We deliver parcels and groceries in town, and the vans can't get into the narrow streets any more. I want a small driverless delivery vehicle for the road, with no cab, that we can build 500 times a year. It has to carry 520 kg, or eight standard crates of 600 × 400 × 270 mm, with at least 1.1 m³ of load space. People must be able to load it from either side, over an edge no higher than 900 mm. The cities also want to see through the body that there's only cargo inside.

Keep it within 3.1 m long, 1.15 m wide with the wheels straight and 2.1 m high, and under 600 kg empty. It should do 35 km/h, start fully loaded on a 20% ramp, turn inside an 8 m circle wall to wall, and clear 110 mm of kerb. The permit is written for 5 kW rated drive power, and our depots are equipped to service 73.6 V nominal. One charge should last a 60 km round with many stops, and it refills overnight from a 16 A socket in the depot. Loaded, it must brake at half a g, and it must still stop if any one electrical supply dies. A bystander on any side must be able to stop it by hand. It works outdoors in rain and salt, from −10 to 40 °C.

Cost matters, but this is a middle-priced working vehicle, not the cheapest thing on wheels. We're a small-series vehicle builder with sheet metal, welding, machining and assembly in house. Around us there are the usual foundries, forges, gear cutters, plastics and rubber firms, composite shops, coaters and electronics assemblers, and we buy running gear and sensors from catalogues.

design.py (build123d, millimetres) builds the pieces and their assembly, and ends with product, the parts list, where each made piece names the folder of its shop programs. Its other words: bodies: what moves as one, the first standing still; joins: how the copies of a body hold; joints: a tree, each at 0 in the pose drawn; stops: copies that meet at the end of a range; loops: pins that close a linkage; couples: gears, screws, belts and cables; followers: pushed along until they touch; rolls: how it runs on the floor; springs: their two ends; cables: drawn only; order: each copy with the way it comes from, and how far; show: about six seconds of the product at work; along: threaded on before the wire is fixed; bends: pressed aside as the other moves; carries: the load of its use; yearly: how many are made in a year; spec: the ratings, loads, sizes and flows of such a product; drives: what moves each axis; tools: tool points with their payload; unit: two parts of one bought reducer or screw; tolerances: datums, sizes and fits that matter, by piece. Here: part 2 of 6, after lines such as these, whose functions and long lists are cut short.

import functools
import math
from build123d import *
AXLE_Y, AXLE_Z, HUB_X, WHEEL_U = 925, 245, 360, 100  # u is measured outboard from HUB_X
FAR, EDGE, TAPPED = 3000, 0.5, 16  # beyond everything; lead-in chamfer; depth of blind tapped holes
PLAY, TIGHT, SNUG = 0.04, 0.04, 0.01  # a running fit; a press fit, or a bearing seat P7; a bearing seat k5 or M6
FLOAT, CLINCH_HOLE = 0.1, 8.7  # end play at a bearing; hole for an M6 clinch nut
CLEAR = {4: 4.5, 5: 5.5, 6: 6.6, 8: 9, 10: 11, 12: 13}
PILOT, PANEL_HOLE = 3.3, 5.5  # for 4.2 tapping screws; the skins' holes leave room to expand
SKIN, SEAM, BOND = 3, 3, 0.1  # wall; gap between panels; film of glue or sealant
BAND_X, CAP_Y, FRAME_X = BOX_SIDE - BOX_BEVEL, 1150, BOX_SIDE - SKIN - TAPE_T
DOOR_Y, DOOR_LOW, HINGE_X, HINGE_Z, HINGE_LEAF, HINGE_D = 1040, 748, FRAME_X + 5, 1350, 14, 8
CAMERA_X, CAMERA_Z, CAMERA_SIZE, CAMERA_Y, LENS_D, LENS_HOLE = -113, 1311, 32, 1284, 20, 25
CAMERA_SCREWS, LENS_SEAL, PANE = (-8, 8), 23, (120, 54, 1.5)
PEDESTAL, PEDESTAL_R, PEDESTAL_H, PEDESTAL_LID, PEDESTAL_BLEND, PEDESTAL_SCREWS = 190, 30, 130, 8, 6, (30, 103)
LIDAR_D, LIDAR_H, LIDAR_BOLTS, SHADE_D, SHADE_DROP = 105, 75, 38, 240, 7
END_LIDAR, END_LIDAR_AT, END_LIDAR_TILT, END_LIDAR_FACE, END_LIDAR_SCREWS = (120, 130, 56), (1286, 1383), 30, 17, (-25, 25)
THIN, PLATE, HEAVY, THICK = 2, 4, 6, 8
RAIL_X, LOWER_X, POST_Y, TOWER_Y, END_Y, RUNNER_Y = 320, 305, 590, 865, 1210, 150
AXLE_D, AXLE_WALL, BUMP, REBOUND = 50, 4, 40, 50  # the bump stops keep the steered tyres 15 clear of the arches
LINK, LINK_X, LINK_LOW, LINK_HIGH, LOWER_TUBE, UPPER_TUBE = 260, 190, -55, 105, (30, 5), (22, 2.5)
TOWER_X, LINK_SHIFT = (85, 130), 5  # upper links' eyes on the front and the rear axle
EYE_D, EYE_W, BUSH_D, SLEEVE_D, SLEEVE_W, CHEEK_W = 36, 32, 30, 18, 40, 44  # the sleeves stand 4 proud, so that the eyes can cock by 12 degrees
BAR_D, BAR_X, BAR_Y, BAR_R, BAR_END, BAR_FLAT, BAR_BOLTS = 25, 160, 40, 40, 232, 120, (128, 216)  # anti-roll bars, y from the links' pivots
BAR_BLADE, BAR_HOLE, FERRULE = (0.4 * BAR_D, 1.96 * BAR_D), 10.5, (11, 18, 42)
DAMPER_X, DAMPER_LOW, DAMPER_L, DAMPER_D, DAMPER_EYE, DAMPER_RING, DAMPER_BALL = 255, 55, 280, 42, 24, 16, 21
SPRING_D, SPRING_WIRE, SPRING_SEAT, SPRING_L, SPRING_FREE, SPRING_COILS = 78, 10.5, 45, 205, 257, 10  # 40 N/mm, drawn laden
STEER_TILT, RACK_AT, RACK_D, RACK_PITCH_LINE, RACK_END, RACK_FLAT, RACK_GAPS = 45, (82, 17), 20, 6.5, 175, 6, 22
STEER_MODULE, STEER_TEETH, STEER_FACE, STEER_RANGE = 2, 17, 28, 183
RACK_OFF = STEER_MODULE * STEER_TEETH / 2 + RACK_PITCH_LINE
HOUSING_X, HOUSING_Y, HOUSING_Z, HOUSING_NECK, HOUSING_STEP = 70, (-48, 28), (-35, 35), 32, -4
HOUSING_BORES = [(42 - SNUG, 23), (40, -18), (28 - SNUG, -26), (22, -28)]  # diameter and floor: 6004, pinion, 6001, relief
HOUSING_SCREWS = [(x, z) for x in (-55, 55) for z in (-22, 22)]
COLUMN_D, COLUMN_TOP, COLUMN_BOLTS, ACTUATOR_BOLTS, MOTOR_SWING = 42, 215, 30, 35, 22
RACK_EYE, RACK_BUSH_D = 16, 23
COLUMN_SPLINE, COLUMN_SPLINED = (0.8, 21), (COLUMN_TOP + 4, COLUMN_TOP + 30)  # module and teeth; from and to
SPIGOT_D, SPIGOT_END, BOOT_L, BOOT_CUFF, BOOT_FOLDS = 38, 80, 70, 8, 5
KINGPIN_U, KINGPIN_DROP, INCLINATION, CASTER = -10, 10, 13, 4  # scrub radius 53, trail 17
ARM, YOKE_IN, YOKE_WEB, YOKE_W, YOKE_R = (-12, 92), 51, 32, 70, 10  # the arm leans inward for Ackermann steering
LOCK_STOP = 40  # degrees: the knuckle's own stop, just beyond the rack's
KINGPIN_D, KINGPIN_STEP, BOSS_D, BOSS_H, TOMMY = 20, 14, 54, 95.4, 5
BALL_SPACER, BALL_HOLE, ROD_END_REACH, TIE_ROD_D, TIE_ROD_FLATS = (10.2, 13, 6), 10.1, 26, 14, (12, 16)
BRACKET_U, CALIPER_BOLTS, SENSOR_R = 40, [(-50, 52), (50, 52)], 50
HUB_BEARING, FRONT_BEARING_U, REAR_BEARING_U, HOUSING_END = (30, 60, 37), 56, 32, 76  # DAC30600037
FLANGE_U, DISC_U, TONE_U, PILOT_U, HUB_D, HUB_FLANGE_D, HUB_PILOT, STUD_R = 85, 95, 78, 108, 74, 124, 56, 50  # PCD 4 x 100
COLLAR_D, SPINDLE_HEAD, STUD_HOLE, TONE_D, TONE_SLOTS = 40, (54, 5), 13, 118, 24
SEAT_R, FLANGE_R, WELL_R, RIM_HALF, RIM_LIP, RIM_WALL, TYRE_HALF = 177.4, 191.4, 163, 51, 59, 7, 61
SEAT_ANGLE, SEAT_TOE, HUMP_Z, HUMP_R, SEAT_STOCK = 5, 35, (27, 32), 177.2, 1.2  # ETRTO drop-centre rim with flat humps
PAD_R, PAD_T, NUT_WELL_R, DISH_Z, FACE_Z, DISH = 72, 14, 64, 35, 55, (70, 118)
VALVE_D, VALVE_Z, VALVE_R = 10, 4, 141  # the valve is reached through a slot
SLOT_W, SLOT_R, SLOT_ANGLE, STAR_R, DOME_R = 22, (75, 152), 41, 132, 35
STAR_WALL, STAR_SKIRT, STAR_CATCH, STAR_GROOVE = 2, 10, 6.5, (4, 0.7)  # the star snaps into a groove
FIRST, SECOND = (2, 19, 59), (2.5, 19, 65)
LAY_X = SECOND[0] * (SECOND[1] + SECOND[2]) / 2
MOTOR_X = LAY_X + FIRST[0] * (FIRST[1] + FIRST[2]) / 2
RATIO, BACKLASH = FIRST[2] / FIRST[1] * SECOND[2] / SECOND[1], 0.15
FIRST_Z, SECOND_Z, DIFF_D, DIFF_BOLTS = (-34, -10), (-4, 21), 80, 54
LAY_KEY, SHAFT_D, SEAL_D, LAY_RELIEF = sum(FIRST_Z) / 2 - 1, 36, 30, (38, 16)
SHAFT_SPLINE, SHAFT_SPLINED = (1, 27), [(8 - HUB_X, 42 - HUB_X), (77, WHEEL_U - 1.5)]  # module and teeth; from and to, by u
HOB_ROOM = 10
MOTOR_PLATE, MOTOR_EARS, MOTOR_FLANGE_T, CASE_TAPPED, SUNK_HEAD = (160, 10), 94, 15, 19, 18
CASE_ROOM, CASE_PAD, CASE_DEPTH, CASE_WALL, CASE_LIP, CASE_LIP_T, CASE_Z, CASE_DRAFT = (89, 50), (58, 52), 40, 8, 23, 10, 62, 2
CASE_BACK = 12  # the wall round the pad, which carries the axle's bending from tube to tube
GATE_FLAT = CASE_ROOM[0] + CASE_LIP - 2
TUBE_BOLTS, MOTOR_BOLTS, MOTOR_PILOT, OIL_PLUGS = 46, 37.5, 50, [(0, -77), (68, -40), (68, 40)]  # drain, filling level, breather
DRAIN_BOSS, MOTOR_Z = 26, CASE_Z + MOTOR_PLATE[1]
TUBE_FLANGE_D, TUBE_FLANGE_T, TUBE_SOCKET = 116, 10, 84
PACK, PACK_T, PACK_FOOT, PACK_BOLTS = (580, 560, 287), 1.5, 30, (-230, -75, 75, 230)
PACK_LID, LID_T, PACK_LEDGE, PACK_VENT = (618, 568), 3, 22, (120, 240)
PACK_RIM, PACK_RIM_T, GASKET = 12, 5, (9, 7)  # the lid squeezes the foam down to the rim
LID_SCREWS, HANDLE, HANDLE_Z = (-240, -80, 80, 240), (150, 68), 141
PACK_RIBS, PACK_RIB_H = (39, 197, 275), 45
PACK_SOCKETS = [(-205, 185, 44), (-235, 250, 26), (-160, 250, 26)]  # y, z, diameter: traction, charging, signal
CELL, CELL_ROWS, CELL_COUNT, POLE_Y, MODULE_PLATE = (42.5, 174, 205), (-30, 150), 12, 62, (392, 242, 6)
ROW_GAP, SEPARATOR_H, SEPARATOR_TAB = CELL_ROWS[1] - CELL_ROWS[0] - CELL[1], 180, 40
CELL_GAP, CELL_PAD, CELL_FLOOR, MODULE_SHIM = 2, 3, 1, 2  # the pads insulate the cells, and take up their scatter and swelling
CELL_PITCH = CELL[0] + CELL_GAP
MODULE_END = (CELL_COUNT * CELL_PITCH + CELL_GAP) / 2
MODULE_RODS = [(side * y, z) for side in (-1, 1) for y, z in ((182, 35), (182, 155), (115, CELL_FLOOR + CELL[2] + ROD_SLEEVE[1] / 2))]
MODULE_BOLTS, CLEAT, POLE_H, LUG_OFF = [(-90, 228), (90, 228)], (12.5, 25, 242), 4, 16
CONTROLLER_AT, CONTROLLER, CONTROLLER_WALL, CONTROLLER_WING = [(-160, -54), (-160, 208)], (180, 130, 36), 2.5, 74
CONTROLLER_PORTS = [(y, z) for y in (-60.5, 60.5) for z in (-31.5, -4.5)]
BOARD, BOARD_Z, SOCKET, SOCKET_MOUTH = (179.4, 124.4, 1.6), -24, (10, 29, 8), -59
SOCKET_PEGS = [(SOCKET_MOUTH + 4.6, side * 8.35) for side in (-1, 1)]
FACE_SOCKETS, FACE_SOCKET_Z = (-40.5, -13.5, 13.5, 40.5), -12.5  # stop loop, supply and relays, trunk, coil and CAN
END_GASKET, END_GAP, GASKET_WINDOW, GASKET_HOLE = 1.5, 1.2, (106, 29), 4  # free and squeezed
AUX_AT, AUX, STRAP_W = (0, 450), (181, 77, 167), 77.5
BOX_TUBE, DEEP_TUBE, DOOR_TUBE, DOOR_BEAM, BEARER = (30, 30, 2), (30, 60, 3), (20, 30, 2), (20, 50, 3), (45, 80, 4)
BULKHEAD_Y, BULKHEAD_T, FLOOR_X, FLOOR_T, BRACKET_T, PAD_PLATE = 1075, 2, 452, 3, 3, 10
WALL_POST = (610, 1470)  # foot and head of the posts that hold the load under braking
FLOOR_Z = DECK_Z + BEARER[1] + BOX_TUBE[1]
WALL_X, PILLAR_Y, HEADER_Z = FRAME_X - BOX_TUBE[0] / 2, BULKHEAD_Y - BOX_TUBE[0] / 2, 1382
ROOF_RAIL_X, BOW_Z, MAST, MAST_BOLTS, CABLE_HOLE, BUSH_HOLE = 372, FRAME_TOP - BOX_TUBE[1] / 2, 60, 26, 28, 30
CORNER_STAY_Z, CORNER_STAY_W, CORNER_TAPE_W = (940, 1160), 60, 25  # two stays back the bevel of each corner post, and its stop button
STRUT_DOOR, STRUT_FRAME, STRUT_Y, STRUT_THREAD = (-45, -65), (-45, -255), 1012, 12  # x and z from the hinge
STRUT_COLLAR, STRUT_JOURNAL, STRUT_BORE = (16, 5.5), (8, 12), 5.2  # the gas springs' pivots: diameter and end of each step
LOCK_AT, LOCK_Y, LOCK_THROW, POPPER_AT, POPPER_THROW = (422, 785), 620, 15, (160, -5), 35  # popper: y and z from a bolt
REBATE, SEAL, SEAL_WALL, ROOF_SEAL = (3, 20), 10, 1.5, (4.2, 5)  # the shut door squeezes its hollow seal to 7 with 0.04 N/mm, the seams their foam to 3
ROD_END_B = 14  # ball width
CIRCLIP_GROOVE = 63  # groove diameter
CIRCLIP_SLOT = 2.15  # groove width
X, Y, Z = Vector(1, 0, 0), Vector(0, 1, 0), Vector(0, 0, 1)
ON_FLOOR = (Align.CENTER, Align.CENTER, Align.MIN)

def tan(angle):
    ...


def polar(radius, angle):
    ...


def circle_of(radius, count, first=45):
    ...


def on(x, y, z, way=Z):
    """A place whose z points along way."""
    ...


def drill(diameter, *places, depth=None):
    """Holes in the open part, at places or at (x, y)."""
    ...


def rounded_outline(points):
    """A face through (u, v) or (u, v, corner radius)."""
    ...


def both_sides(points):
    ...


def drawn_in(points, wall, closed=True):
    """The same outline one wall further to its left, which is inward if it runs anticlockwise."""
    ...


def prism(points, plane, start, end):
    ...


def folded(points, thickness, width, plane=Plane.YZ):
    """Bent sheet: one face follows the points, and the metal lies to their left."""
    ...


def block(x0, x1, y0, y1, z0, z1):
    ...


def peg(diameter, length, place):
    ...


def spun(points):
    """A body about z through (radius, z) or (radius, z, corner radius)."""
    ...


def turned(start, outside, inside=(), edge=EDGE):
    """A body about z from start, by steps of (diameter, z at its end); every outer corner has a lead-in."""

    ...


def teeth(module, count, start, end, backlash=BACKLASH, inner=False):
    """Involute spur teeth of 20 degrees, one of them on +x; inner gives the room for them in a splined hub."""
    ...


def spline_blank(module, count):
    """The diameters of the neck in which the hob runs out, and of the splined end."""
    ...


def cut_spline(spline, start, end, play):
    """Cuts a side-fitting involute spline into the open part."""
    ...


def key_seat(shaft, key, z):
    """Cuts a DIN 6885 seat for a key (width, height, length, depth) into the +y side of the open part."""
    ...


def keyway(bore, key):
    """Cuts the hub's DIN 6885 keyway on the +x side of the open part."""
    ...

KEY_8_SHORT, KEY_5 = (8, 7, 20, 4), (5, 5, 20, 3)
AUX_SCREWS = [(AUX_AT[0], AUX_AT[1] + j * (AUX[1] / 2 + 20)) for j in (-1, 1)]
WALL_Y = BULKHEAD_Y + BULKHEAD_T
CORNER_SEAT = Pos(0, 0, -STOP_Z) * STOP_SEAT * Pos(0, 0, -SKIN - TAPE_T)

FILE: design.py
def make_corner_stay():
    """Laps onto a bulkhead post, and runs square to the corner's bevel."""
    post = RAIL_X - BEARER[0] / 2 + BRACKET_T
    heel, toe = [(CORNER_SEAT * Pos(0, y, 0)).position for y in (20, -15)]
    with BuildPart() as stay:
        add(folded([(post, WALL_Y + 10), (post, heel.Y - heel.X + post, BRACKET_T), (heel.X, heel.Y, 2 * BRACKET_T), (toe.X, toe.Y)], BRACKET_T, CORNER_STAY_W, Plane.XY))
    return stay.part


END_LIDAR_SEAT = Pos(0, *END_LIDAR_AT) * Rot(-END_LIDAR_TILT, 0, 0)


def make_lidar_bracket():
    nose, knee = [(END_LIDAR_SEAT * Pos(0, y, 0)).position for y in (40, -50)]
    with BuildPart() as bracket:
        add(folded([(nose.Y, nose.Z), (knee.Y, knee.Z, 10), (WALL_Y, knee.Z, 10), (WALL_Y, knee.Z - 60)], PLATE, 56))
        drill(CLEAR[5], *[END_LIDAR_SEAT * Pos(0, y, 0) for y in END_LIDAR_SCREWS], depth=8)
    return bracket.part


def make_lidar_gusset():
    knee = (END_LIDAR_SEAT * Pos(0, -50, 0)).position
    with BuildPart() as gusset:
        add(prism([(WALL_Y, knee.Z), (knee.Y - 32, knee.Z), (knee.Y - 32, knee.Z + 8), (WALL_Y + 10, WALL_POST[1]), (WALL_Y, WALL_POST[1])], Plane.XY, 0, PLATE))
    return gusset.part


def make_camera_bracket():
    """A shelf with a tall web, whose root reaches up to the roof bow."""
    seat, half, tip = CAMERA_Z - CAMERA_SIZE / 2 - BRACKET_T, CAMERA_SIZE / 2, CAMERA_Y + CAMERA_SIZE / 2
    web = half + 2 * BRACKET_T + 1
    with BuildPart() as bracket:
        add(folded([(-half, seat), (web, seat, 2 * BRACKET_T), (web, WALL_POST[1])], BRACKET_T, FAR, Plane.XZ))
        add(prism([(WALL_Y, seat - 1), (tip, seat - 1), (tip, seat + 22), (WALL_Y + 15, BOW_Z), (WALL_Y, BOW_Z)], Plane.YZ, -FAR, FAR), mode=Mode.INTERSECT)
        drill(CLEAR[5], *[(0, CAMERA_Y + y, seat) for y in CAMERA_SCREWS])
        drill(2 * CABLE_HOLE, on(web, WALL_Y + 62, seat + 55, X))
    return bracket.part


def mast_holes(diameter, middle=BUSH_HOLE):
    drill(middle, (0, 0))
    drill(diameter, *[(x, y) for x in (-MAST_BOLTS, MAST_BOLTS) for y in (-MAST_BOLTS, MAST_BOLTS)])


def make_mast_plate():
    with BuildPart() as plate:
        with BuildSketch():
            RectangleRounded(2 * MAST + 44, 2 * MAST + 44, 8)
        extrude(amount=PAD_PLATE)
        mast_holes(8, CABLE_HOLE)  # M8
    return plate.part


def make_pedestal_bracket():
    half, top = PEDESTAL / 2 - BRACKET_T, PEDESTAL_SCREWS[1] + 14
    with BuildPart() as bracket:
        add(folded([(-half, top), (-half, 0, 2 * BRACKET_T), (half, 0, 2 * BRACKET_T), (half, top)], BRACKET_T, 110, Plane.XZ))
        mast_holes(CLEAR[8])
        drill(CLINCH_HOLE, *[on(0, 0, z, X) for z in PEDESTAL_SCREWS])
    return bracket.part


def make_pedestal():
    with BuildPart() as sleeve:
        with BuildSketch():
            RectangleRounded(PEDESTAL, PEDESTAL, PEDESTAL_R)
            offset(amount=-BRACKET_T, mode=Mode.SUBTRACT)
        extrude(amount=PEDESTAL_H - PEDESTAL_LID)
        drill(CLEAR[6], *[on(0, 0, z, X) for z in PEDESTAL_SCREWS])
    return sleeve.part


def make_pedestal_lid():
    with BuildPart() as lid:
        with BuildSketch():
            RectangleRounded(PEDESTAL, PEDESTAL, PEDESTAL_R)
        extrude(amount=PEDESTAL_LID)
        fillet(lid.faces().sort_by(Axis.Z)[-1].edges(), PEDESTAL_BLEND)
        drill(CABLE_HOLE, (0, 0))
        drill(CLEAR[5], *circle_of(LIDAR_BOLTS, 3, 90))
    return lid.part


def make_strut_tab():
    reach = FRAME_X - DOOR_TUBE[0] - HINGE_X - STRUT_DOOR[0]
    with BuildPart() as tab:
        add(prism([(-10, -14, 8), (reach, -14), (reach, 14), (-10, 14, 8)], Plane.XY, 0, PAD_PLATE))
        drill(5, (0, 0))  # M5
    return tab.part


def make_strut_arm():
    reach = WALL_X - BOX_TUBE[0] / 2 - HINGE_X - STRUT_FRAME[0]
    with BuildPart() as arm:
        add(block(-reach, reach, -reach, reach, 0, BULKHEAD_Y - STRUT_Y))
        drill(5, (0, 0, 0), depth=STRUT_THREAD)  # M5
    return arm.part


def make_strut_spacer():
    """Its screw clamps the collar to the tab or arm; the gas spring's eye turns on the journal."""
    with BuildPart() as spacer:
        add(turned(0, [STRUT_COLLAR, STRUT_JOURNAL], edge=0.3))
        drill(STRUT_BORE, (0, 0))
    return spacer.part


def make_striker():
    """Stands on the door's beam."""
    reach = FRAME_X - DOOR_BEAM[0] - LOCK_AT[0]
    with BuildPart() as striker:
        with BuildSketch():
            add(rounded_outline([(-14, -15, 6), (reach, -15), (reach, 15), (-14, 15, 6)]))
            RectangleRounded(10.5, 15, 1, mode=Mode.SUBTRACT)
        extrude(amount=HEAVY)
    return striker.part


DOORWAY_Y, DOORWAY_Z = PILLAR_Y - BOX_TUBE[0] / 2, (FLOOR_Z + BOX_TUBE[1], HEADER_Z - BOX_TUBE[1])
SEAL_IN = REBATE[1] - 2 - SEAL / 2  # the seal's middle, from the edge of the doorway


def strip(length, width, height):
    with BuildPart() as bar:
        Box(length, width, height)
    return bar.part


def make_long_rebate():
    return strip(2 * DOORWAY_Y, *REBATE)


def make_upright_rebate():
    return strip(DOORWAY_Z[1] - DOORWAY_Z[0] - 2 * REBATE[1], *REBATE)


def make_cant_ledge():
    """Slopes down from a roof rail, and holds the cant rail's upper edge against the roof's seal."""
    return strip(2 * DOOR_Y, *REBATE)


def door_seal(length):
    """A hollow D of sponge EPDM, with its flat back on +y."""
    with BuildPart() as seal:
        with BuildSketch(Plane.YZ):
            for half, mode in ((SEAL / 2, Mode.ADD), (SEAL / 2 - SEAL_WALL, Mode.SUBTRACT)):
                Circle(half, mode=mode)
                Rectangle(half, 2 * half, align=(Align.MIN, Align.CENTER), mode=mode)
        extrude(amount=length / 2, both=True)
    return seal.part


def make_sill_seal():
    """One lies along the sill, and one along the header."""
    return door_seal(2 * (DOORWAY_Y - SEAL_IN) + SEAL)


def make_pillar_seal():
    return door_seal(DOORWAY_Z[1] - DOORWAY_Z[0] - 2 * SEAL_IN - SEAL)


def make_roof_side_seal():
    return strip(2 * (CAP_Y - SEAM + ROOF_SEAL[0]), *ROOF_SEAL)


def make_roof_end_seal():
    return strip(2 * (BAND_X - 2), *ROOF_SEAL)


# ---------------------------------------------------------------- battery and controllers
def make_pack_tub():
    half, top, r = PACK[1] / 2, PACK[2], 2 * PACK_T
    with BuildPart() as tub:
        add(folded([(-half, top), (-half, 0, r), (half, 0, r), (half, top)], PACK_T, PACK[0] - 2 * PACK_T))
        drill(12.3, on(PACK_VENT[0], -half, PACK_VENT[1], Y), depth=5)
    return tub.part


LID_HOLES = [at for side in (-1, 1) for step in LID_SCREWS for at in ((step, side * (PACK_LID[1] - PACK_RIM) / 2), (side * (PACK_LID[0] - PACK_RIM) / 2, step))]


def pack_frame(inset, width, thickness, hole=None):
    with BuildPart() as frame:
        with BuildSketch():
            RectangleRounded(*[side - 2 * inset for side in PACK_LID], 3)
            RectangleRounded(*[side - 2 * (inset + width) for side in PACK_LID], 3, mode=Mode.SUBTRACT)
        extrude(amount=thickness)
        if hole:
            drill(hole, *LID_HOLES)
    return frame.part


def make_pack_ledge():
    return pack_frame(0, PACK_LEDGE, THIN, CLEAR[6])


def make_pack_rim():
    return pack_frame(0, PACK_RIM, PACK_RIM_T, 5)  # M5, outside the gasket


def make_pack_gasket():
    return pack_frame(PACK_RIM + 0.5, *GASKET)


def make_pack_side():
    with BuildPart() as side:
        add(folded([(-PACK_T, PACK[2]), (-PACK_T, 0, 2 * PACK_T), (PACK_FOOT, 0)], PACK_T, PACK[1], Plane.XZ))
        drill(CLEAR[8], *[(LOWER_X - PACK[0] / 2, y) for y in PACK_BOLTS])
    return side.part


def make_pack_socket_side():
    with BuildPart() as side:
        add(make_pack_side())
        for y, z, diameter in PACK_SOCKETS:
            drill(diameter - 9.5, on(0, -y, z, X))
    return side.part


def make_pack_rib():
    """Stands between a side and its foot, clear of the bend."""
    toe, clip = PACK_FOOT - 2, 2 * PACK_T
    with BuildPart() as rib:
        add(prism([(clip, 0), (toe, 0), (toe, PACK_RIB_H / 2, 5), (toe / 3, PACK_RIB_H, 5), (0, PACK_RIB_H), (0, clip)], Plane.XY, -THIN / 2, THIN / 2))
    return rib.part


def make_pack_lid():
    with BuildPart() as lid:
        with BuildSketch():
            RectangleRounded(*PACK_LID, 3)
        extrude(amount=LID_T)
        drill(CLEAR[5], *LID_HOLES)
    return lid.part


def make_module_plate():
    with BuildPart() as plate:
        with BuildSketch():
            RectangleRounded(*MODULE_PLATE[:2], 6, align=(Align.CENTER, Align.MIN))
            with Locations((0, CELL_FLOOR + SEPARATOR_H / 2)):
                Rectangle(ROW_GAP + 0.6, SEPARATOR_TAB + 0.6, mode=Mode.SUBTRACT)
        extrude(amount=MODULE_PLATE[2])
        drill(CLEAR[6], *MODULE_RODS)
        drill(CLEAR[8], *MODULE_BOLTS)
    return plate.part


def make_module_cleat():
    with BuildPart() as cleat:
        Box(*CLEAT, align=ON_FLOOR)
        drill(8, on(0, 0, MODULE_BOLTS[0][1], X))  # M8
    return cleat.part


def make_cell_spacer():
    with BuildPart() as spacer:
        Box(*CELL, align=ON_FLOOR)
    return spacer.part


def make_cell_pad():
    with BuildPart() as pad:
        with BuildSketch():
            RectangleRounded(*CELL[1:], 3)
        extrude(amount=CELL_PAD)
    return pad.part


def make_cell_floor():
    with BuildPart() as sheet:
        with BuildSketch():
            RectangleRounded(2 * MODULE_END - 1, MODULE_PLATE[0], 3)
        extrude(amount=CELL_FLOOR)
    return sheet.part


def make_row_separator():
    with BuildPart() as plate:
        with BuildSketch():
            RectangleRounded(2 * MODULE_END - 1, SEPARATOR_H, 6, align=(Align.CENTER, Align.MIN))
            with Locations((0, SEPARATOR_H / 2)):
                RectangleRounded(2 * (MODULE_END + MODULE_PLATE[2]), SEPARATOR_TAB, 2)
        extrude(amount=ROW_GAP)
    return plate.part


def busbar(span):
    with BuildPart() as bar:
        with BuildSketch():
            RectangleRounded(span + 26, 30, 4)
        extrude(amount=THIN)
        drill(7, (-span / 2, 0), (span / 2, 0))
    return bar.part


def make_busbar():
    return busbar(CELL_PITCH)


def make_bridge_busbar():
    return busbar(CELL_ROWS[1] - CELL_ROWS[0] - 2 * POLE_Y)


def make_battery_cradle():
    half = AUX[0] / 2 + PACK_T + 0.1
    with BuildPart() as cradle:
        add(folded([(-half, 25), (-half, 0, 2 * PACK_T), (half, 0, 2 * PACK_T), (half, 25)], PACK_T, AUX[1] - 10, Plane.XZ))
    return cradle.part


def make_battery_strap():
    half, r = STRAP_W / 2, PACK_T
    with BuildPart() as strap:
        add(folded(both_sides([(half + 30, 0), (half, 0, 2 * r), (half, AUX[2] + PACK_T, r)])[::-1], PACK_T, 30))
        drill(CLEAR[6], *[(0, y - AUX_AT[1]) for _, y in AUX_SCREWS])
    return strap.part


def make_controller_case():
    """An extrusion with wings, slots for the board and four screw ports."""
    length, width, height = CONTROLLER
    with BuildPart() as case:
        with BuildSketch(Plane.YZ):
            with Locations((0, -height / 2)):
                RectangleRounded(width, height, 2)
                Rectangle(width - 2 * CONTROLLER_WALL, height - 2 * CONTROLLER_WALL, mode=Mode.SUBTRACT)
            Rectangle(2 * CONTROLLER_WING + 16, CONTROLLER_WALL, align=(Align.CENTER, Align.MAX))
            with Locations(*[(side * (width / 2 - 3), z) for side in (-1, 1) for z in (BOARD_Z - 1.25, BOARD_Z + BOARD[2] + 1.55)]):
                Rectangle(4, CONTROLLER_WALL)
            for y, z in CONTROLLER_PORTS:
                with Locations((y, z)):
                    Rectangle(7.6, 7.6)
                    Circle(PILOT / 2, mode=Mode.SUBTRACT)
                with Locations((y - math.copysign(2.5, y), z)):
                    Rectangle(5, 1.6, mode=Mode.SUBTRACT)
        extrude(amount=length / 2, both=True)
        drill(CLEAR[4], *[(i * (length / 2 - 20), j * CONTROLLER_WING) for i in (-1, 1) for j in (-1, 1)])
    return case.part


def make_controller_end():
    with BuildPart() as end:
        with BuildSketch():
            RectangleRounded(*CONTROLLER[1:], 2, align=(Align.CENTER, Align.MAX))
        extrude(amount=THIN)
        drill(CLEAR[4], *CONTROLLER_PORTS)
    return end.part


def make_controller_face():
    with BuildPart() as end:
        add(make_controller_end())
        drill(12.2, *[(y, FACE_SOCKET_Z) for y in FACE_SOCKETS])  # IEC 61076-2-101, M12
    return end.part


def make_controller_gasket():
    """Its holes hug the screws."""
    with BuildPart() as gasket:
        with BuildSketch(), Locations((0, -CONTROLLER[2] / 2)):
            RectangleRounded(*CONTROLLER[1:], 2)
            RectangleRounded(*GASKET_WINDOW, 2, mode=Mode.SUBTRACT)
        extrude(amount=END_GASKET)
        drill(GASKET_HOLE, *CONTROLLER_PORTS)
    return gasket.part


def make_controller_board():
    with BuildPart() as board:
        Box(*BOARD, align=ON_FLOOR)
        drill(3, *SOCKET_PEGS)  # Micro-Fit 43045-1600
    return board.part


# ---------------------------------------------------------------- suspension
def round_tube(diameter, wall, length):
    with BuildPart(mode=Mode.PRIVATE) as tube:
        with BuildSketch(Plane.YZ):
            Circle(diameter / 2)
            Circle(diameter / 2 - wall, mode=Mode.SUBTRACT)
        extrude(amount=length / 2, both=True)
    return tube.part


def link_slant(tower_x):
    return math.degrees(math.atan2(LINK_X - tower_x + 2 * LINK_SHIFT, LINK)) if tower_x < LINK_X else 0


def link_blank(section):
    return math.floor(LINK - math.sqrt(EYE_D**2 - section[0] ** 2) - 0.5)


def link_tube(tower_x, section=UPPER_TUBE):
    """Mitred, and notched at both ends for the eyes."""
    slant = link_slant(tower_x)
    with BuildPart() as tube:
        add(round_tube(*section, 2 * LINK))
        Box(link_blank(section), 2 * LINK, 2 * section[0], rotation=(0, 0, slant), mode=Mode.INTERSECT)
        drill(EYE_D, *[Rot(0, 0, slant) * on(end * LINK / 2, 0, 0, Y) for end in (-1, 1)])
    return tube.part


def make_lower_link():
    with BuildPart() as link:
        add(link_tube(LINK_X, LOWER_TUBE))
        drill(FERRULE[1], *[on(y - LINK / 2, 0, 0, Y) for y in BAR_BOLTS])
    return link.part


def make_link_ferrule():
    return ring(*FERRULE)


def make_anti_roll_bar():
    """A U whose flattened ends are bolted to both lower links; it twists when the axle rolls."""
    blade = BAR_END - BAR_FLAT
    neck = blade - 1.2 * BAR_D
    with BuildPart() as bar:
        with BuildLine() as middle:
            FilletPolyline((-BAR_X, neck), (-BAR_X, BAR_Y), (BAR_X, BAR_Y), (BAR_X, neck), radius=BAR_R)
        with BuildSketch(Plane.XZ.offset(-neck)), Locations((-BAR_X, 0)):
            Circle(BAR_D / 2)
        sweep(path=middle.wire())
        for x in (-BAR_X, BAR_X):
            with BuildSketch(Plane.XZ.offset(-neck)), Locations((x, 0)):
                Circle(BAR_D / 2)
            with BuildSketch(Plane.XZ.offset(-blade)) as flat, Locations((x, 0)):
                Rectangle(*BAR_BLADE)
            loft()
            extrude(flat.sketch, amount=BAR_FLAT, dir=Y)
        drill(BAR_HOLE, *[on(0, y, 0, X) for y in BAR_BOLTS])
    return bar.part


def make_front_upper_link():
    return link_tube(TOWER_X[0])


def make_rear_upper_link():
    return link_tube(TOWER_X[1])


def make_link_eye():
    with BuildPart() as eye:
        add(turned(-EYE_W / 2, [(EYE_D, EYE_W / 2)], [(BUSH_D, EYE_W / 2)]))
    return eye.part


def axle_cheek(reach, hole, thickness=PLATE):
    with BuildPart() as cheek:
        add(prism(both_sides([(CHEEK_W / 2, 15), (CHEEK_W / 2, reach + 20, 18)]), Plane.XY, 0, thickness))
        drill(AXLE_D, (0, 0))
        drill(hole, (0, reach))
    return cheek.part


def make_upper_cheek():
    """The slanted upper link also pulls it sideways."""
    return axle_cheek(LINK_HIGH, 12.3, HEAVY)


def make_lower_cheek():
    return axle_cheek(-LINK_LOW, 12.3)


def make_damper_cheek():
    return axle_cheek(DAMPER_LOW, 10.3)


def make_road_spring():
    with BuildPart() as spring:
        Cylinder(SPRING_D / 2, SPRING_L, align=ON_FLOOR)
        Hole(SPRING_D / 2 - SPRING_WIRE)
    return spring.part


# ---------------------------------------------------------------- front axle and steering
def kingpin_place(side):
    """From the middle of the axle; z runs up the pin."""
    return Pos(side * (HUB_X + KINGPIN_U), 0, 0) * Rot(0, -side * INCLINATION, 0) * Pos(0, 0, -KINGPIN_DROP)


def make_front_axle_tube():
    with BuildPart() as tube:
        add(round_tube(AXLE_D, AXLE_WALL, 2 * (HUB_X + KINGPIN_U - 12)))
        drill(BOSS_D, kingpin_place(-1), kingpin_place(1))
    return tube.part


def make_lock_stop():
    """A gusset behind the left kingpin, which the edge of the yoke meets."""
    nose = [Vector(x, YOKE_W / 2 + y).rotate(Axis.Z, LOCK_STOP) for x, y in ((34, 0), (50, 0), (50, 15))]
    with BuildPart() as stop:
        add(prism([(0, AXLE_D / 2), *[(p.X, p.Y) for p in nose], (-55, AXLE_D / 2 + 10), (-55, AXLE_D / 2)], Plane.XY, -THICK / 2, THICK / 2))
        drill(BOSS_D, (0, 0))
    return stop.part


def make_kingpin_boss():
    with BuildPart() as boss:
        add(turned(-BOSS_H / 2, [(BOSS_D, BOSS_H / 2)], [(26, BOSS_H / 2)]))
    return boss.part


def make_kingpin():
    out = YOKE_IN + THICK
    with BuildPart() as pin:
        add(turned(-out - 22, [(12, 1.5 - out), (KINGPIN_STEP - PLAY, -YOKE_IN), (KINGPIN_D - PLAY, out + 1), (30, out + 11)]))  # M12; the nut clamps the lower ear only
        drill(TOMMY, on(0, 0, out + 6, Y))
    return pin.part


YOKE_EYE = Pos(0, 0, KINGPIN_DROP) * Rot(0, INCLINATION, 0) * on(YOKE_WEB - KINGPIN_U, 0, 0, X)


def web_x(z):
    """The outer face of the yoke's web, which stands square to the spindle."""
    return (BRACKET_U - KINGPIN_U) / math.cos(math.radians(INCLINATION)) + (z - KINGPIN_DROP) * tan(INCLINATION)


def yoke(side):
    """A bent fork whose upper ear runs on as the steering arm; x points outboard on the left. Cold-forming plate, S355MC."""
    out, half = YOKE_IN + THICK, YOKE_W / 2
    ear = [(web_x(out), half), (-24, half, 24), (-24, -half, 24), (web_x(out), -half)]
    arm = [ear[0], (18, half, 8), (ARM[0] + 13, ARM[1] + 15, 10), (ARM[0] - 17, ARM[1] + 15, 10), (-24, 10, 40), *ear[2:]]
    with BuildPart() as outline:
        add(prism(arm, Plane.XY, 0, out))
        add(prism(ear, Plane.XY, -out, 0))
    with BuildPart() as fork:
        add(folded([(-60, -out), (web_x(-out), -out, YOKE_R + THICK), (web_x(out), out, YOKE_R + THICK), (-60, out)], THICK, 300, Plane.XZ))
        add(outline.part, mode=Mode.INTERSECT)
        drill(KINGPIN_D, (0, 0, out), depth=2 * THICK)
        drill(KINGPIN_STEP, (0, 0))
        drill(BALL_HOLE, ARM)
        drill(COLLAR_D + 0.2, YOKE_EYE, depth=2 * THICK)
        if side < 0:
            mirror(about=Plane.YZ, mode=Mode.REPLACE)
    return fork.part


def make_left_yoke():
    return yoke(1)


def make_right_yoke():
    return yoke(-1)


def make_spindle():
    """Goes through the yoke from inside; 5 mm fillets join its head to the yoke and its shank to the caliper bracket."""
    with BuildPart() as spindle:
        add(turned(YOKE_WEB - SPINDLE_HEAD[1], [(SPINDLE_HEAD[0], YOKE_WEB), (COLLAR_D, FRONT_BEARING_U), (HUB_BEARING[0] + SNUG, 92), (16, 121)]))  # M16
    return spindle.part


def caliper_bracket(bore):
    x, y = CALIPER_BOLTS[1]
    with BuildPart() as bracket:
        add(prism(both_sides([(28, -bore / 2 - 10, 15), (x + 12, -12, 12), (x + 12, y + 12, 11)]), Plane.XY, 0, THICK))
        drill(bore + 0.3, (0, 0))
        drill(10.5, *CALIPER_BOLTS)
        drill(8, (SENSOR_R, 0))  # M8
    return bracket.part


def make_front_caliper_bracket():
    return caliper_bracket(COLLAR_D)


def make_rear_caliper_bracket():
    return caliper_bracket(HUB_D)


HUB_OUTSIDE = [(HUB_D, TONE_U + 2), (HUB_D + 4, FLANGE_U), (HUB_FLANGE_D, DISC_U), (HUB_PILOT - 0.1, PILOT_U)]


def circlip_groove(u):
    add(peg(CIRCLIP_GROOVE, CIRCLIP_SLOT, Pos(0, 0, u)), mode=Mode.SUBTRACT)  # DIN 472, 60 x 2


def make_front_hub():
    with BuildPart() as hub:
        add(turned(49, HUB_OUTSIDE, [(HUB_BEARING[1] - TIGHT, FRONT_BEARING_U + HUB_BEARING[2]), (47, PILOT_U)]))
        circlip_groove(FRONT_BEARING_U - CIRCLIP_SLOT)
        drill(STUD_HOLE, *circle_of(STUD_R, 4))
    return hub.part


def make_tone_ring():
    with BuildPart() as ring:
        with BuildSketch():
            Circle(TONE_D / 2)
            Circle(HUB_D / 2 + 0.1, mode=Mode.SUBTRACT)
            with PolarLocations(SENSOR_R, TONE_SLOTS):
                Circle(3.5, mode=Mode.SUBTRACT)
        extrude(amount=THIN)
    return ring.part


PINION_AT = Vector(0, *RACK_AT) + Vector(0, *polar(RACK_OFF, STEER_TILT))


def make_rack_saddle():
    """Stands on the axle tube and carries the rack's plate; drawn in the pinion's y and z."""
    axle = (Rot(-STEER_TILT, 0, 0) * Pos(-PINION_AT)).position
    seat = HOUSING_Y[0] - THICK
    with BuildPart() as saddle:
        add(prism([(seat, -28), (seat, 30), (axle.Y + 21, axle.Z + 16), (axle.Y, axle.Z), (axle.Y - 18, axle.Z - 22)], Plane.XY, 0, HEAVY))
        drill(AXLE_D, (axle.Y, axle.Z))
    return saddle.part

def make_rack_plate():
    with BuildPart() as plate:
        with BuildSketch():
            RectangleRounded(2 * HOUSING_X, HOUSING_Z[1] - HOUSING_Z[0], 6)
        extrude(amount=THICK)
        drill(16, (0, 0))
        drill(8, *HOUSING_SCREWS)  # M8
    return plate.part


def make_rack_housing():
    low, top = HOUSING_Y
    with BuildPart() as housing:
        add(prism(both_sides([(HOUSING_X, low), (HOUSING_X, HOUSING_STEP), (HOUSING_NECK, HOUSING_STEP), (HOUSING_NECK, top)]), Plane.XY, *HOUSING_Z))
        add(peg(SPIGOT_D, 2 * SPIGOT_END, on(-SPIGOT_END, -RACK_OFF, 0, X)))
        for diameter, floor in HOUSING_BORES:
            drill(diameter, (0, 0, HOUSING_Z[1]), depth=HOUSING_Z[1] - floor)
        chamfer(housing.edges().filter_by(GeomType.CIRCLE).sort_by(Axis.Z)[-1], EDGE)
        drill(RACK_BUSH_D, on(0, -RACK_OFF, 0, X))
        drill(CLEAR[8], *[on(x, 0, z, Y) for x, z in HOUSING_SCREWS])
        drill(12, on(0, low, 0, -Y), depth=-low - RACK_OFF)  # M12
        drill(6, *[(x, y, HOUSING_Z[1]) for x, y in circle_of(COLUMN_BOLTS, 4)], depth=TAPPED)  # M6
    return housing.part


RACK_TEETH = RACK_GAPS * math.pi * STEER_MODULE / 2


def rack_bar():
    return turned(-RACK_END - 13, [(RACK_D - PLAY, RACK_END + 13)])


def make_rack():
    """Along x, teeth up. The flats for the tie rods lie level once the teeth face the pinion."""
    pitch, tip, root = math.pi * STEER_MODULE, RACK_PITCH_LINE + STEER_MODULE, RACK_PITCH_LINE - 1.25 * STEER_MODULE
    gap = [(pitch / 4 + BACKLASH / 2 + (z - RACK_PITCH_LINE) * tan(20), z) for z in (root, tip + 1)]
    with BuildPart() as rack:
        add(rack_bar(), rotation=(0, 90, 0))
        add(block(-RACK_TEETH, RACK_TEETH, -RACK_D, RACK_D, tip, RACK_D), mode=Mode.SUBTRACT)
        tooth_gap = prism(both_sides(gap), Plane.XZ, -RACK_D, RACK_D)
        with GridLocations(pitch, 0, RACK_GAPS, 1):
            add(tooth_gap, mode=Mode.SUBTRACT)
        with Locations(Rot(90 - STEER_TILT, 0, 0)):
            for end in (-1, 1):
                for face in (-1, 1):
                    add(block(end * (RACK_END - RACK_EYE), end * (RACK_END + 20), -RACK_D, RACK_D, face * RACK_FLAT, face * RACK_D), mode=Mode.SUBTRACT)
            drill(BALL_HOLE, (-RACK_END, 0), (RACK_END, 0))
    return rack.part


def pinion_blank():
    half, root, (neck, tip) = STEER_FACE / 2, STEER_MODULE * (STEER_TEETH - 2.5), spline_blank(*COLUMN_SPLINE)
    start, end = COLUMN_SPLINED
    with BuildPart() as blank:
        add(turned(-26, [(12 + SNUG, -18), (16, -half), (root - 4, 23 - FLOAT), (20 + SNUG, 36), (19, start - HOB_ROOM), (round(neck), start), (tip, end)]))
        add(teeth(STEER_MODULE, STEER_TEETH, -half, half))
    return blank.part


def make_steering_pinion():
    with BuildPart() as pinion:
        add(pinion_blank())
        cut_spline(COLUMN_SPLINE, *COLUMN_SPLINED, 0)
    return pinion.part


def make_pinion_tube():
    foot = HOUSING_Z[1]
    with BuildPart() as tube:
        add(turned(foot, [(74, foot + 8), (COLUMN_D, COLUMN_TOP - 8), (88, COLUMN_TOP)], [(32, COLUMN_TOP)]))
        drill(CLEAR[6], *[(x, y, foot) for x, y in circle_of(COLUMN_BOLTS, 4)], depth=10)
        drill(CLEAR[8], *[(x, y, COLUMN_TOP) for x, y in circle_of(ACTUATOR_BOLTS, 3, 90)], depth=10)
    return tube.part


BALL_RISE = BALL_SPACER[2] + ROD_END_B / 2


def ball_places(side):
    """The balls on the rack and on the steering arm, from the middle of the axle."""
    return Pos(side * RACK_END, RACK_AT[0], RACK_AT[1] + RACK_FLAT + BALL_RISE), Rot(-CASTER, 0, 0) * kingpin_place(side) * Pos(side * ARM[0], ARM[1], YOKE_IN + THICK + BALL_RISE)


TIE_ROD = math.dist(*[tuple(ball.position) for ball in ball_places(1)])


def make_tie_rod():
    """Turned by its flats, it sets the toe."""
    half, (across, wide) = TIE_ROD / 2 - ROD_END_REACH, TIE_ROD_FLATS
    with BuildPart() as rod:
        add(turned(-half, [(10, 32 - half), (TIE_ROD_D, half - 32), (10, half)]))  # M10, left-hand below
        for side in (-1, 1):
            add(block(-TIE_ROD_D, TIE_ROD_D, side * across / 2, side * TIE_ROD_D, -wide / 2, wide / 2), mode=Mode.SUBTRACT)
    return rod.part


# ---------------------------------------------------------------- rear axle
def egg(radii, grow=0):
    """The outline round the axle and the motor."""
    big, small = radii[0] + grow, radii[1] + grow
    angle = math.degrees(math.acos((big - small) / MOTOR_X))
    (ax, ay), (bx, by) = polar(big, angle), polar(small, angle)
    with BuildSketch(mode=Mode.PRIVATE) as outline:
        with BuildLine():
            ThreePointArc((ax, ay), (-big, 0), (ax, -ay))
            Line((ax, -ay), (MOTOR_X + bx, -by))
            ThreePointArc((MOTOR_X + bx, -by), (MOTOR_X + small, 0), (MOTOR_X + bx, by))
            Line((MOTOR_X + bx, by), (ax, ay))
        make_face()
    return outline.sketch.face()


def on_lip(x, angle):
    """A place on the gear case's flange, seen from x on its middle line."""
    dx, dy = polar(CASE_ROOM[0] + (CASE_ROOM[1] - CASE_ROOM[0]) * x / MOTOR_X + CASE_LIP - 7, angle)
    return round(x + dx, 1), round(dy, 1)


CASE_SCREWS = [on_lip(x, side * angle) for x, angle in ((0, 155), (0, 105), (40, 78), (130, 78), (MOTOR_X, 40)) for side in (-1, 1)]
CASE_DOWELS = [(8 - GATE_FLAT, 0), on_lip(MOTOR_X, 0)]  # reamed through both halves, which stay a pair


@functools.cache
def case_room():
    with BuildPart() as room:
        extrude(Pos(0, 0, -5) * egg(CASE_ROOM), amount=CASE_DEPTH + 5, taper=CASE_DRAFT)
        fillet(room.faces().sort_by(Axis.Z)[-1].edges(), 3)
    return room.part


@functools.cache
def case_casting(stock=0):
    """Both halves come from this casting; stock is left on the joint and on the pad."""
    back, pad_foot = CASE_DEPTH + CASE_BACK, CASE_DEPTH + CASE_WALL
    with BuildSketch(mode=Mode.PRIVATE) as pad:
        add(egg(CASE_PAD))
        with Locations((0, OIL_PLUGS[0][1] / 2)):
            SlotCenterToCenter(-OIL_PLUGS[0][1], DRAIN_BOSS, rotation=90)
        fillet(pad.vertices().sort_by_distance((0, -CASE_PAD[0], 0)).filter_by(lambda v: abs(abs(v.X) - DRAIN_BOSS / 2) < 1e-3)[:2], 2.5)
    with BuildPart() as casting:
        extrude(Pos(0, 0, -5) * egg(CASE_ROOM, CASE_WALL), amount=back + 5, taper=CASE_DRAFT)
        fillet(casting.faces().sort_by(Axis.Z)[-1].edges(), 1.5)
        extrude(Pos(0, 0, -5) * egg(CASE_ROOM, CASE_LIP), amount=CASE_LIP_T + 5, taper=CASE_DRAFT)
        extrude(Pos(0, 0, pad_foot) * pad.sketch.face(), amount=CASE_Z + stock - pad_foot, taper=CASE_DRAFT)
        fillet([e for face in casting.faces().filter_by(Axis.Z) for root in face.inner_wires() for e in root.edges()], 2.5)
        add(case_room(), mode=Mode.SUBTRACT)
        split(bisect_by=Plane.XY.offset(-stock))
    return casting.part


def case_half(screw_hole):
    with BuildPart() as half:
        add(case_casting())
        drill(BEARINGS["6008"][2] - SNUG, (0, 0))
        drill(BEARINGS["6204"][2] - SNUG, (LAY_X, 0, CASE_DEPTH), depth=BEARINGS["6204"][3] + FLOAT)
        drill(LAY_RELIEF[0], (LAY_X, 0, CASE_DEPTH), depth=LAY_RELIEF[1])
        drill(8, *[(x, y, CASE_Z) for x, y in circle_of(TUBE_BOLTS, 4)], depth=CASE_TAPPED)  # M8
        split(bisect_by=Plane.YZ.offset(-GATE_FLAT))
        drill(screw_hole, *CASE_SCREWS)
        drill(6, *CASE_DOWELS)
    return half.part


def make_case_cover():
    with BuildPart() as cover:
        add(case_half(CLEAR[6]))
        drill(12, *OIL_PLUGS)  # M12 x 1.5
    return cover.part


def make_gear_case():
    with BuildPart() as case:
        add(case_half(6))  # M6
        drill(MOTOR_PILOT, (MOTOR_X, 0))
        drill(8, *[(MOTOR_X + x, y, CASE_Z) for x, y in circle_of(MOTOR_BOLTS, 4)], depth=CASE_TAPPED)  # M8
    return case.part


def make_motor_plate():
    """Takes the motor's screws from outside; the motor's pilot reaches through it into the case."""
    side, thickness = MOTOR_PLATE
    with BuildPart() as plate:
        with BuildSketch():
            RectangleRounded(side, side, 14)
        extrude(amount=thickness)
        drill(MOTOR_PILOT + 0.5, (0, 0))
        drill(8, *circle_of(MOTOR_EARS, 4))  # M8
        with Locations(*[(x, y, thickness) for x, y in circle_of(MOTOR_BOLTS, 4)]):
            CounterSinkHole(CLEAR[8] / 2, SUNK_HEAD / 2, counter_sink_angle=90)
    return plate.part


def make_final_gear():
    with BuildPart() as gear:
        add(teeth(SECOND[0], SECOND[2], *SECOND_Z))
        drill(DIFF_D, (0, 0))
        chamfer([e for e in gear.edges() if e.is_closed], EDGE)
        drill(8, *circle_of(DIFF_BOLTS, 6, 30))  # M8
    return gear.part


def make_layshaft():
    low, high = SECOND_Z[0] - 1, SECOND_Z[1] + 1
    with BuildPart() as shaft:
        add(turned(-CASE_DEPTH - 14, [(20 + SNUG, -CASE_DEPTH), (25 + TIGHT, FIRST_Z[1]), (34, high - 5), (27, CASE_DEPTH), (20 + SNUG, CASE_DEPTH + 14)]))
        add(teeth(SECOND[0], SECOND[1], low, high))
        key_seat(25, KEY_8_SHORT, LAY_KEY)
    return shaft.part


def keyed_gear(count, bore, key):
    with BuildPart() as gear:
        add(teeth(FIRST[0], count, *FIRST_Z))
        drill(bore, (0, 0))
        chamfer([e for e in gear.edges() if e.is_closed], EDGE)
        keyway(bore, key)
    return gear.part


def make_lay_gear():
    return keyed_gear(FIRST[2], 25, KEY_8_SHORT)


def make_motor_pinion():
    return keyed_gear(FIRST[1], 16, KEY_5)


def make_tube_flange():
    start, face = CASE_DEPTH + 15, CASE_Z + TUBE_FLANGE_T
    with BuildPart() as flange:
        add(turned(start + FLOAT, [(67.95, CASE_Z), (TUBE_FLANGE_D, face), (60, TUBE_SOCKET + 8)], [(54, start + 1), (47, start + 8), (SEAL_D + 6, TUBE_SOCKET), (AXLE_D + 0.2, TUBE_SOCKET + 8)]))
        drill(CLEAR[8], *circle_of(TUBE_BOLTS, 4))
    return flange.part


REAR_TUBE = (TUBE_SOCKET, HUB_X - 2)


def make_rear_axle_tube():
    with BuildPart() as tube:
        add(round_tube(AXLE_D, AXLE_WALL, REAR_TUBE[1] - REAR_TUBE[0]))
    return tube.part


def make_bearing_housing():
    with BuildPart() as housing:  # the seat is bored after welding
        add(turned(-10, [(HUB_D, HOUSING_END)], [(AXLE_D + 0.2, -2), (46, REAR_BEARING_U), (HUB_BEARING[1] - SNUG, HOUSING_END)]))
        circlip_groove(REAR_BEARING_U + HUB_BEARING[2])
    return housing.part


def half_shaft_blank():
    (neck, tip), (inner, outer) = spline_blank(*SHAFT_SPLINE), SHAFT_SPLINED
    steps = [(tip, inner[1]), (neck, inner[1] + HOB_ROOM), (SEAL_D, TUBE_SOCKET + 4 - HUB_X), (SHAFT_D, REAR_BEARING_U), (HUB_BEARING[0] + SNUG, outer[0] - HOB_ROOM)]
    return turned(inner[0], [*steps, (neck, outer[0]), (tip, outer[1]), (16, 128)])  # M16


def make_half_shaft():
    with BuildPart() as shaft:
        add(half_shaft_blank())
        for span in SHAFT_SPLINED:
            cut_spline(SHAFT_SPLINE, *span, PLAY)
    return shaft.part


SPLINE_BORE = SHAFT_SPLINE[0] * (SHAFT_SPLINE[1] - 1.5)


def make_rear_hub():
    with BuildPart() as hub:
        add(turned(REAR_BEARING_U + HUB_BEARING[2], [(42, HOUSING_END + 1), *HUB_OUTSIDE], [(SPLINE_BORE, WHEEL_U), (45, PILOT_U)]))
        add(teeth(*SHAFT_SPLINE, 0, PILOT_U, 0, inner=True), mode=Mode.SUBTRACT)
        drill(STUD_HOLE, *circle_of(STUD_R, 4))
    return hub.part


# ---------------------------------------------------------------- wheels
TOE_R = SEAT_R - (RIM_HALF - SEAT_TOE) * tan(SEAT_ANGLE)
BEAD_SEAT = [(FLANGE_R + 1, RIM_HALF), (SEAT_R, RIM_HALF), (TOE_R, SEAT_TOE), (TOE_R, HUMP_Z[1]), (FLANGE_R + 1, HUMP_Z[1])]
RIM_OUTSIDE = [(FLANGE_R, -RIM_LIP), (FLANGE_R, SEAT_STOCK - RIM_HALF, 5), (SEAT_R + SEAT_STOCK, SEAT_STOCK - RIM_HALF, 1.5), (HUMP_R, -SEAT_TOE), (HUMP_R, -HUMP_Z[0], 4), (WELL_R, -18, 5)]  # as cast
RIM_OUTSIDE += [(p[0], -p[1], *p[2:]) for p in reversed(RIM_OUTSIDE)]


def dish(floor):
    """The five facets between the slots."""
    with BuildPart(mode=Mode.PRIVATE) as facets:
        for k in (0, 1.5):
            with BuildSketch(Plane.XY.offset(floor + k * (FACE_Z - DISH_Z))):
                RegularPolygon(DISH[0] + k * (DISH[1] - DISH[0]), 5, major_radius=False)
        loft(ruled=True)
        Cylinder(SLOT_R[1] + 8, FAR, mode=Mode.INTERSECT)
    return facets.part


def wheel_back(stock):
    return [(0, -stock), (PAD_R - stock * tan(30), -stock), (86, 24, 10), (WELL_R - RIM_WALL - 3, 44, 6), (WELL_R - RIM_WALL, -21, 8), (TOE_R - RIM_WALL, -31, 5), (SEAT_R - RIM_WALL + 1, -RIM_LIP)]


def wheel_slots():
    with BuildPart(mode=Mode.PRIVATE) as slot:
        with BuildSketch(Plane.XY.offset(DISH_Z - 5)), Locations(((SLOT_R[0] + SEAT_R - 8) / 2, 0)):
            RectangleRounded(SEAT_R - 8 - SLOT_R[0], SLOT_W, 4)
        extrude(amount=40, taper=-2)
        with BuildSketch(Plane.XY.offset(DISH_Z - 5)), Locations((SLOT_R[1] - 32, 0)):
            RectangleRounded(60, SLOT_W - 2, 4)
        extrude(amount=-10, taper=3)
    return [place * slot.part for place in PolarLocations(0, 5).local_locations]


@functools.cache
def wheel_casting(stock=0):
    face = [(SEAT_R + 2, RIM_LIP, 6), (SEAT_R - 4, FACE_Z - 2, 6), (DISH[1], FACE_Z + 1), (NUT_WELL_R - stock / 2, FACE_Z + 1), (NUT_WELL_R - stock * 1.5, PAD_T + stock), (0, PAD_T + stock)]
    with BuildPart() as wheel:
        add(spun(wheel_back(stock) + RIM_OUTSIDE + face))
        add(dish(DISH_Z), mode=Mode.SUBTRACT)
        add(wheel_slots(), mode=Mode.SUBTRACT)
    return wheel.part


def make_wheel():
    with BuildPart() as wheel:
        add(wheel_casting())
        for side in (-1, 1):
            add(spun([(r, side * z) for r, z in BEAD_SEAT]), mode=Mode.SUBTRACT)
        drill(HUB_PILOT, (0, 0))
        drill(CLEAR[12], *circle_of(STUD_R, 4))
        drill(VALVE_D, on(WELL_R, 0, VALVE_Z, X), depth=2 * RIM_WALL)  # M10 x 1
        add(peg(2 * (NUT_WELL_R + STAR_GROOVE[1]), STAR_GROOVE[0], on(0, 0, DISH_Z - STAR_CATCH, -Z)), mode=Mode.SUBTRACT)
    return wheel.part


@functools.cache
def star_relief(wall=0):
    """The dome and the five pointed spokes, or the room inside them."""
    foot = -wall
    with BuildPart() as spoke:
        for r, half, high in ((10, 27, 21), (62, 13, 15), (76, 9.5, 13.5), (STAR_R - wall, 3, 8)):
            with BuildSketch(Plane.YZ.offset(r)):
                base = half + (5 - foot) * tan(1.5)
                add(rounded_outline(drawn_in([(base, foot), (half, 5), (0, high), (-half, 5), (-base, foot)], wall, closed=False)))
        loft(ruled=True)
        add(Pos(0, 0, foot - 1) * Solid.make_cone(STAR_R - wall, STAR_R - wall - 1, 40), mode=Mode.INTERSECT)
    dome = drawn_in([(DOME_R + (21 - foot) * tan(8), foot - wall), (DOME_R, 21, 4), (12, 25, 60), (0, 25)], wall, closed=False)
    with BuildPart() as relief:
        add(spun([(0, dome[0][1]), *dome]))
        with PolarLocations(0, 5):
            add(spoke.part)
    return relief.part


def star_fingers():
    """The five wedges of room in which the snap fingers hang."""
    wedge = prism(both_sides([(9.5, -STAR_SKIRT), (10, 0)]), Plane.YZ, NUT_WELL_R - 10, NUT_WELL_R + 10)
    return [place * wedge for place in PolarLocations(0, 5, 36).local_locations]


STAR_RIM = [(NUT_WELL_R - 0.3, -STAR_SKIRT), (NUT_WELL_R + 0.5, -STAR_CATCH - 0.6), (NUT_WELL_R - 0.05, -STAR_CATCH), (NUT_WELL_R - 0.25, STAR_WALL)]


def make_wheel_star():
    with BuildPart() as star:
        add(spun([*STAR_RIM, (0, STAR_WALL), (0, 0), (NUT_WELL_R - 1.9, 0), (NUT_WELL_R - 1.6, -STAR_SKIRT)]))
        add(peg(FAR, STAR_WALL, Pos()) + star_fingers(), mode=Mode.INTERSECT)
        add(star_relief())
        add(star_relief(STAR_WALL), mode=Mode.SUBTRACT)
    return star.part


# ---------------------------------------------------------------- bought: standard parts
HEXAGON = {6: (10, 4, 5.2, 7), 8: (13, 5.3, 6.8, 9.2), 10: (16, 6.4, 8.4, 11.4), 12: (18, 7.5, 10.8, 14.4), 16: (24, 10, 14.8, 19.6)}  # flats, head, nut, lock nut
CAP_HEAD = {5: (8.5, 4), 6: (10, 5), 8: (13, 6)}  # diameter, key
FLANGED = {6: (10, 14.2, 1.1, 6.6), 8: (13, 18, 1.2, 8.1), 12: (18, 26, 1.8, 12)}  # flats, flange, its edge, height
BUTTON_HEAD = {5: (9.5, 2.75, 3), 6: (10.5, 3.3, 4)}
WASHERS = {6: (6.4, 18, 1.6), 12: (13, 24, 5), 16: (17, 40, 6)}
BEARINGS = {"6001": (12, 17.1, 28, 8), "6004": (20, 27, 42, 12), "6204": (20, 28.6, 47, 14), "6008": (40, 49, 68, 15), "hub": (HUB_BEARING[0], 43, *HUB_BEARING[1:])}


def hexagon(flats, start, end):
    with BuildPart(mode=Mode.PRIVATE) as body:
        with BuildSketch(Plane.XY.offset(start)):
            RegularPolygon(flats / 2, 6, major_radius=False)
        extrude(amount=end - start)
    return body.part


def hex_bolt(d, length):
    with BuildPart() as bolt:
        add(hexagon(HEXAGON[d][0], 0, HEXAGON[d][1]))
        add(peg(d, length, Pos(0, 0, -length)))
    return bolt.part


def flanged(d, length=0):
    """A flange bolt, or without a length a flange nut."""
    flats, flange, edge, high = FLANGED[d]
    with BuildPart() as body:
        add(spun([(0, 0), (flange / 2, 0), (flange / 2, edge), (flats / 2 - 0.5, 2 * edge), (0, 2 * edge)]))
        add(hexagon(flats, 0, high))
        if length:
            add(peg(d, length, Pos(0, 0, -length)))
        else:
            Hole(d / 2)
    return body.part


def cap_screw(d, length):
    with BuildPart() as screw:
        add(turned(-length, [(d, 0), (CAP_HEAD[d][0], d)], edge=0))
        add(hexagon(CAP_HEAD[d][1], d / 2, d), mode=Mode.SUBTRACT)
    return screw.part


def button_screw(d, length):
    across, high, key = BUTTON_HEAD[d]
    with BuildPart() as screw:
        add(spun([(0, -length), (d / 2, -length), (d / 2, 0), (across / 2, 0), (across / 2, high / 4), (key * 0.7, high), (0, high)]))
        add(hexagon(key, 1, high), mode=Mode.SUBTRACT)
    return screw.part


def make_plate_screw():
    with BuildPart() as screw:
        add(spun([(0, -25), (4, -25), (4, 4 - SUNK_HEAD / 2), (SUNK_HEAD / 2, 0), (0, 0)]))
        add(hexagon(5, -3, 0), mode=Mode.SUBTRACT)
    return screw.part


def make_wheel_stud():
    with BuildPart() as stud:
        add(turned(-45, [(12, -9), (STUD_HOLE + 2 * TIGHT, 0), (18, 4.5)]))
    return stud.part


def tapping_screw(length):
    with BuildPart() as screw:
        add(spun([(0, -length), (0.4, -length), (2.1, 3.4 - length), (2.1, 0), (4, 0), (4, 2), (2.6, 3.5), (0, 3.5)]))
        with Locations(Pos(0, 0, 3.5), Pos(0, 0, 3.5) * Rot(0, 0, 90)):
            Box(4.4, 0.9, 4, mode=Mode.SUBTRACT)
    return screw.part


def nut(d, high=None, lock=False):
    flats, _, plain, tall = HEXAGON[d]
    with BuildPart() as body:
        add(hexagon(flats, 0, high or plain))
        if lock:
            with Locations((0, 0, plain)):
                Cone(0.47 * flats, 0.4 * flats, tall - plain, align=ON_FLOOR)
        Hole(d / 2)
    return body.part


def lock_nut(d):
    return nut(d, lock=True)


def ring(bore, outside, high):
    with BuildPart() as body:
        Cylinder(outside / 2, high, align=ON_FLOOR)
        Hole(bore / 2)
    return body.part


def inner_ring(name):
    bore, race, _, width = BEARINGS[name]
    return ring(bore, race, width)


def outer_ring(name):
    _, race, outside, width = BEARINGS[name]
    return ring(race + 0.1, outside, width)


def parallel_key(key):
    with BuildPart() as body:
        with BuildSketch():
            SlotOverall(key[2], key[0])
        extrude(amount=key[1])
    return body.part


def make_clinch_nut():
    with BuildPart() as body:
        add(turned(-0.9, [(CLINCH_HOLE, 0), (11, 4)], [(6, 4)], edge=0))
    return body.part
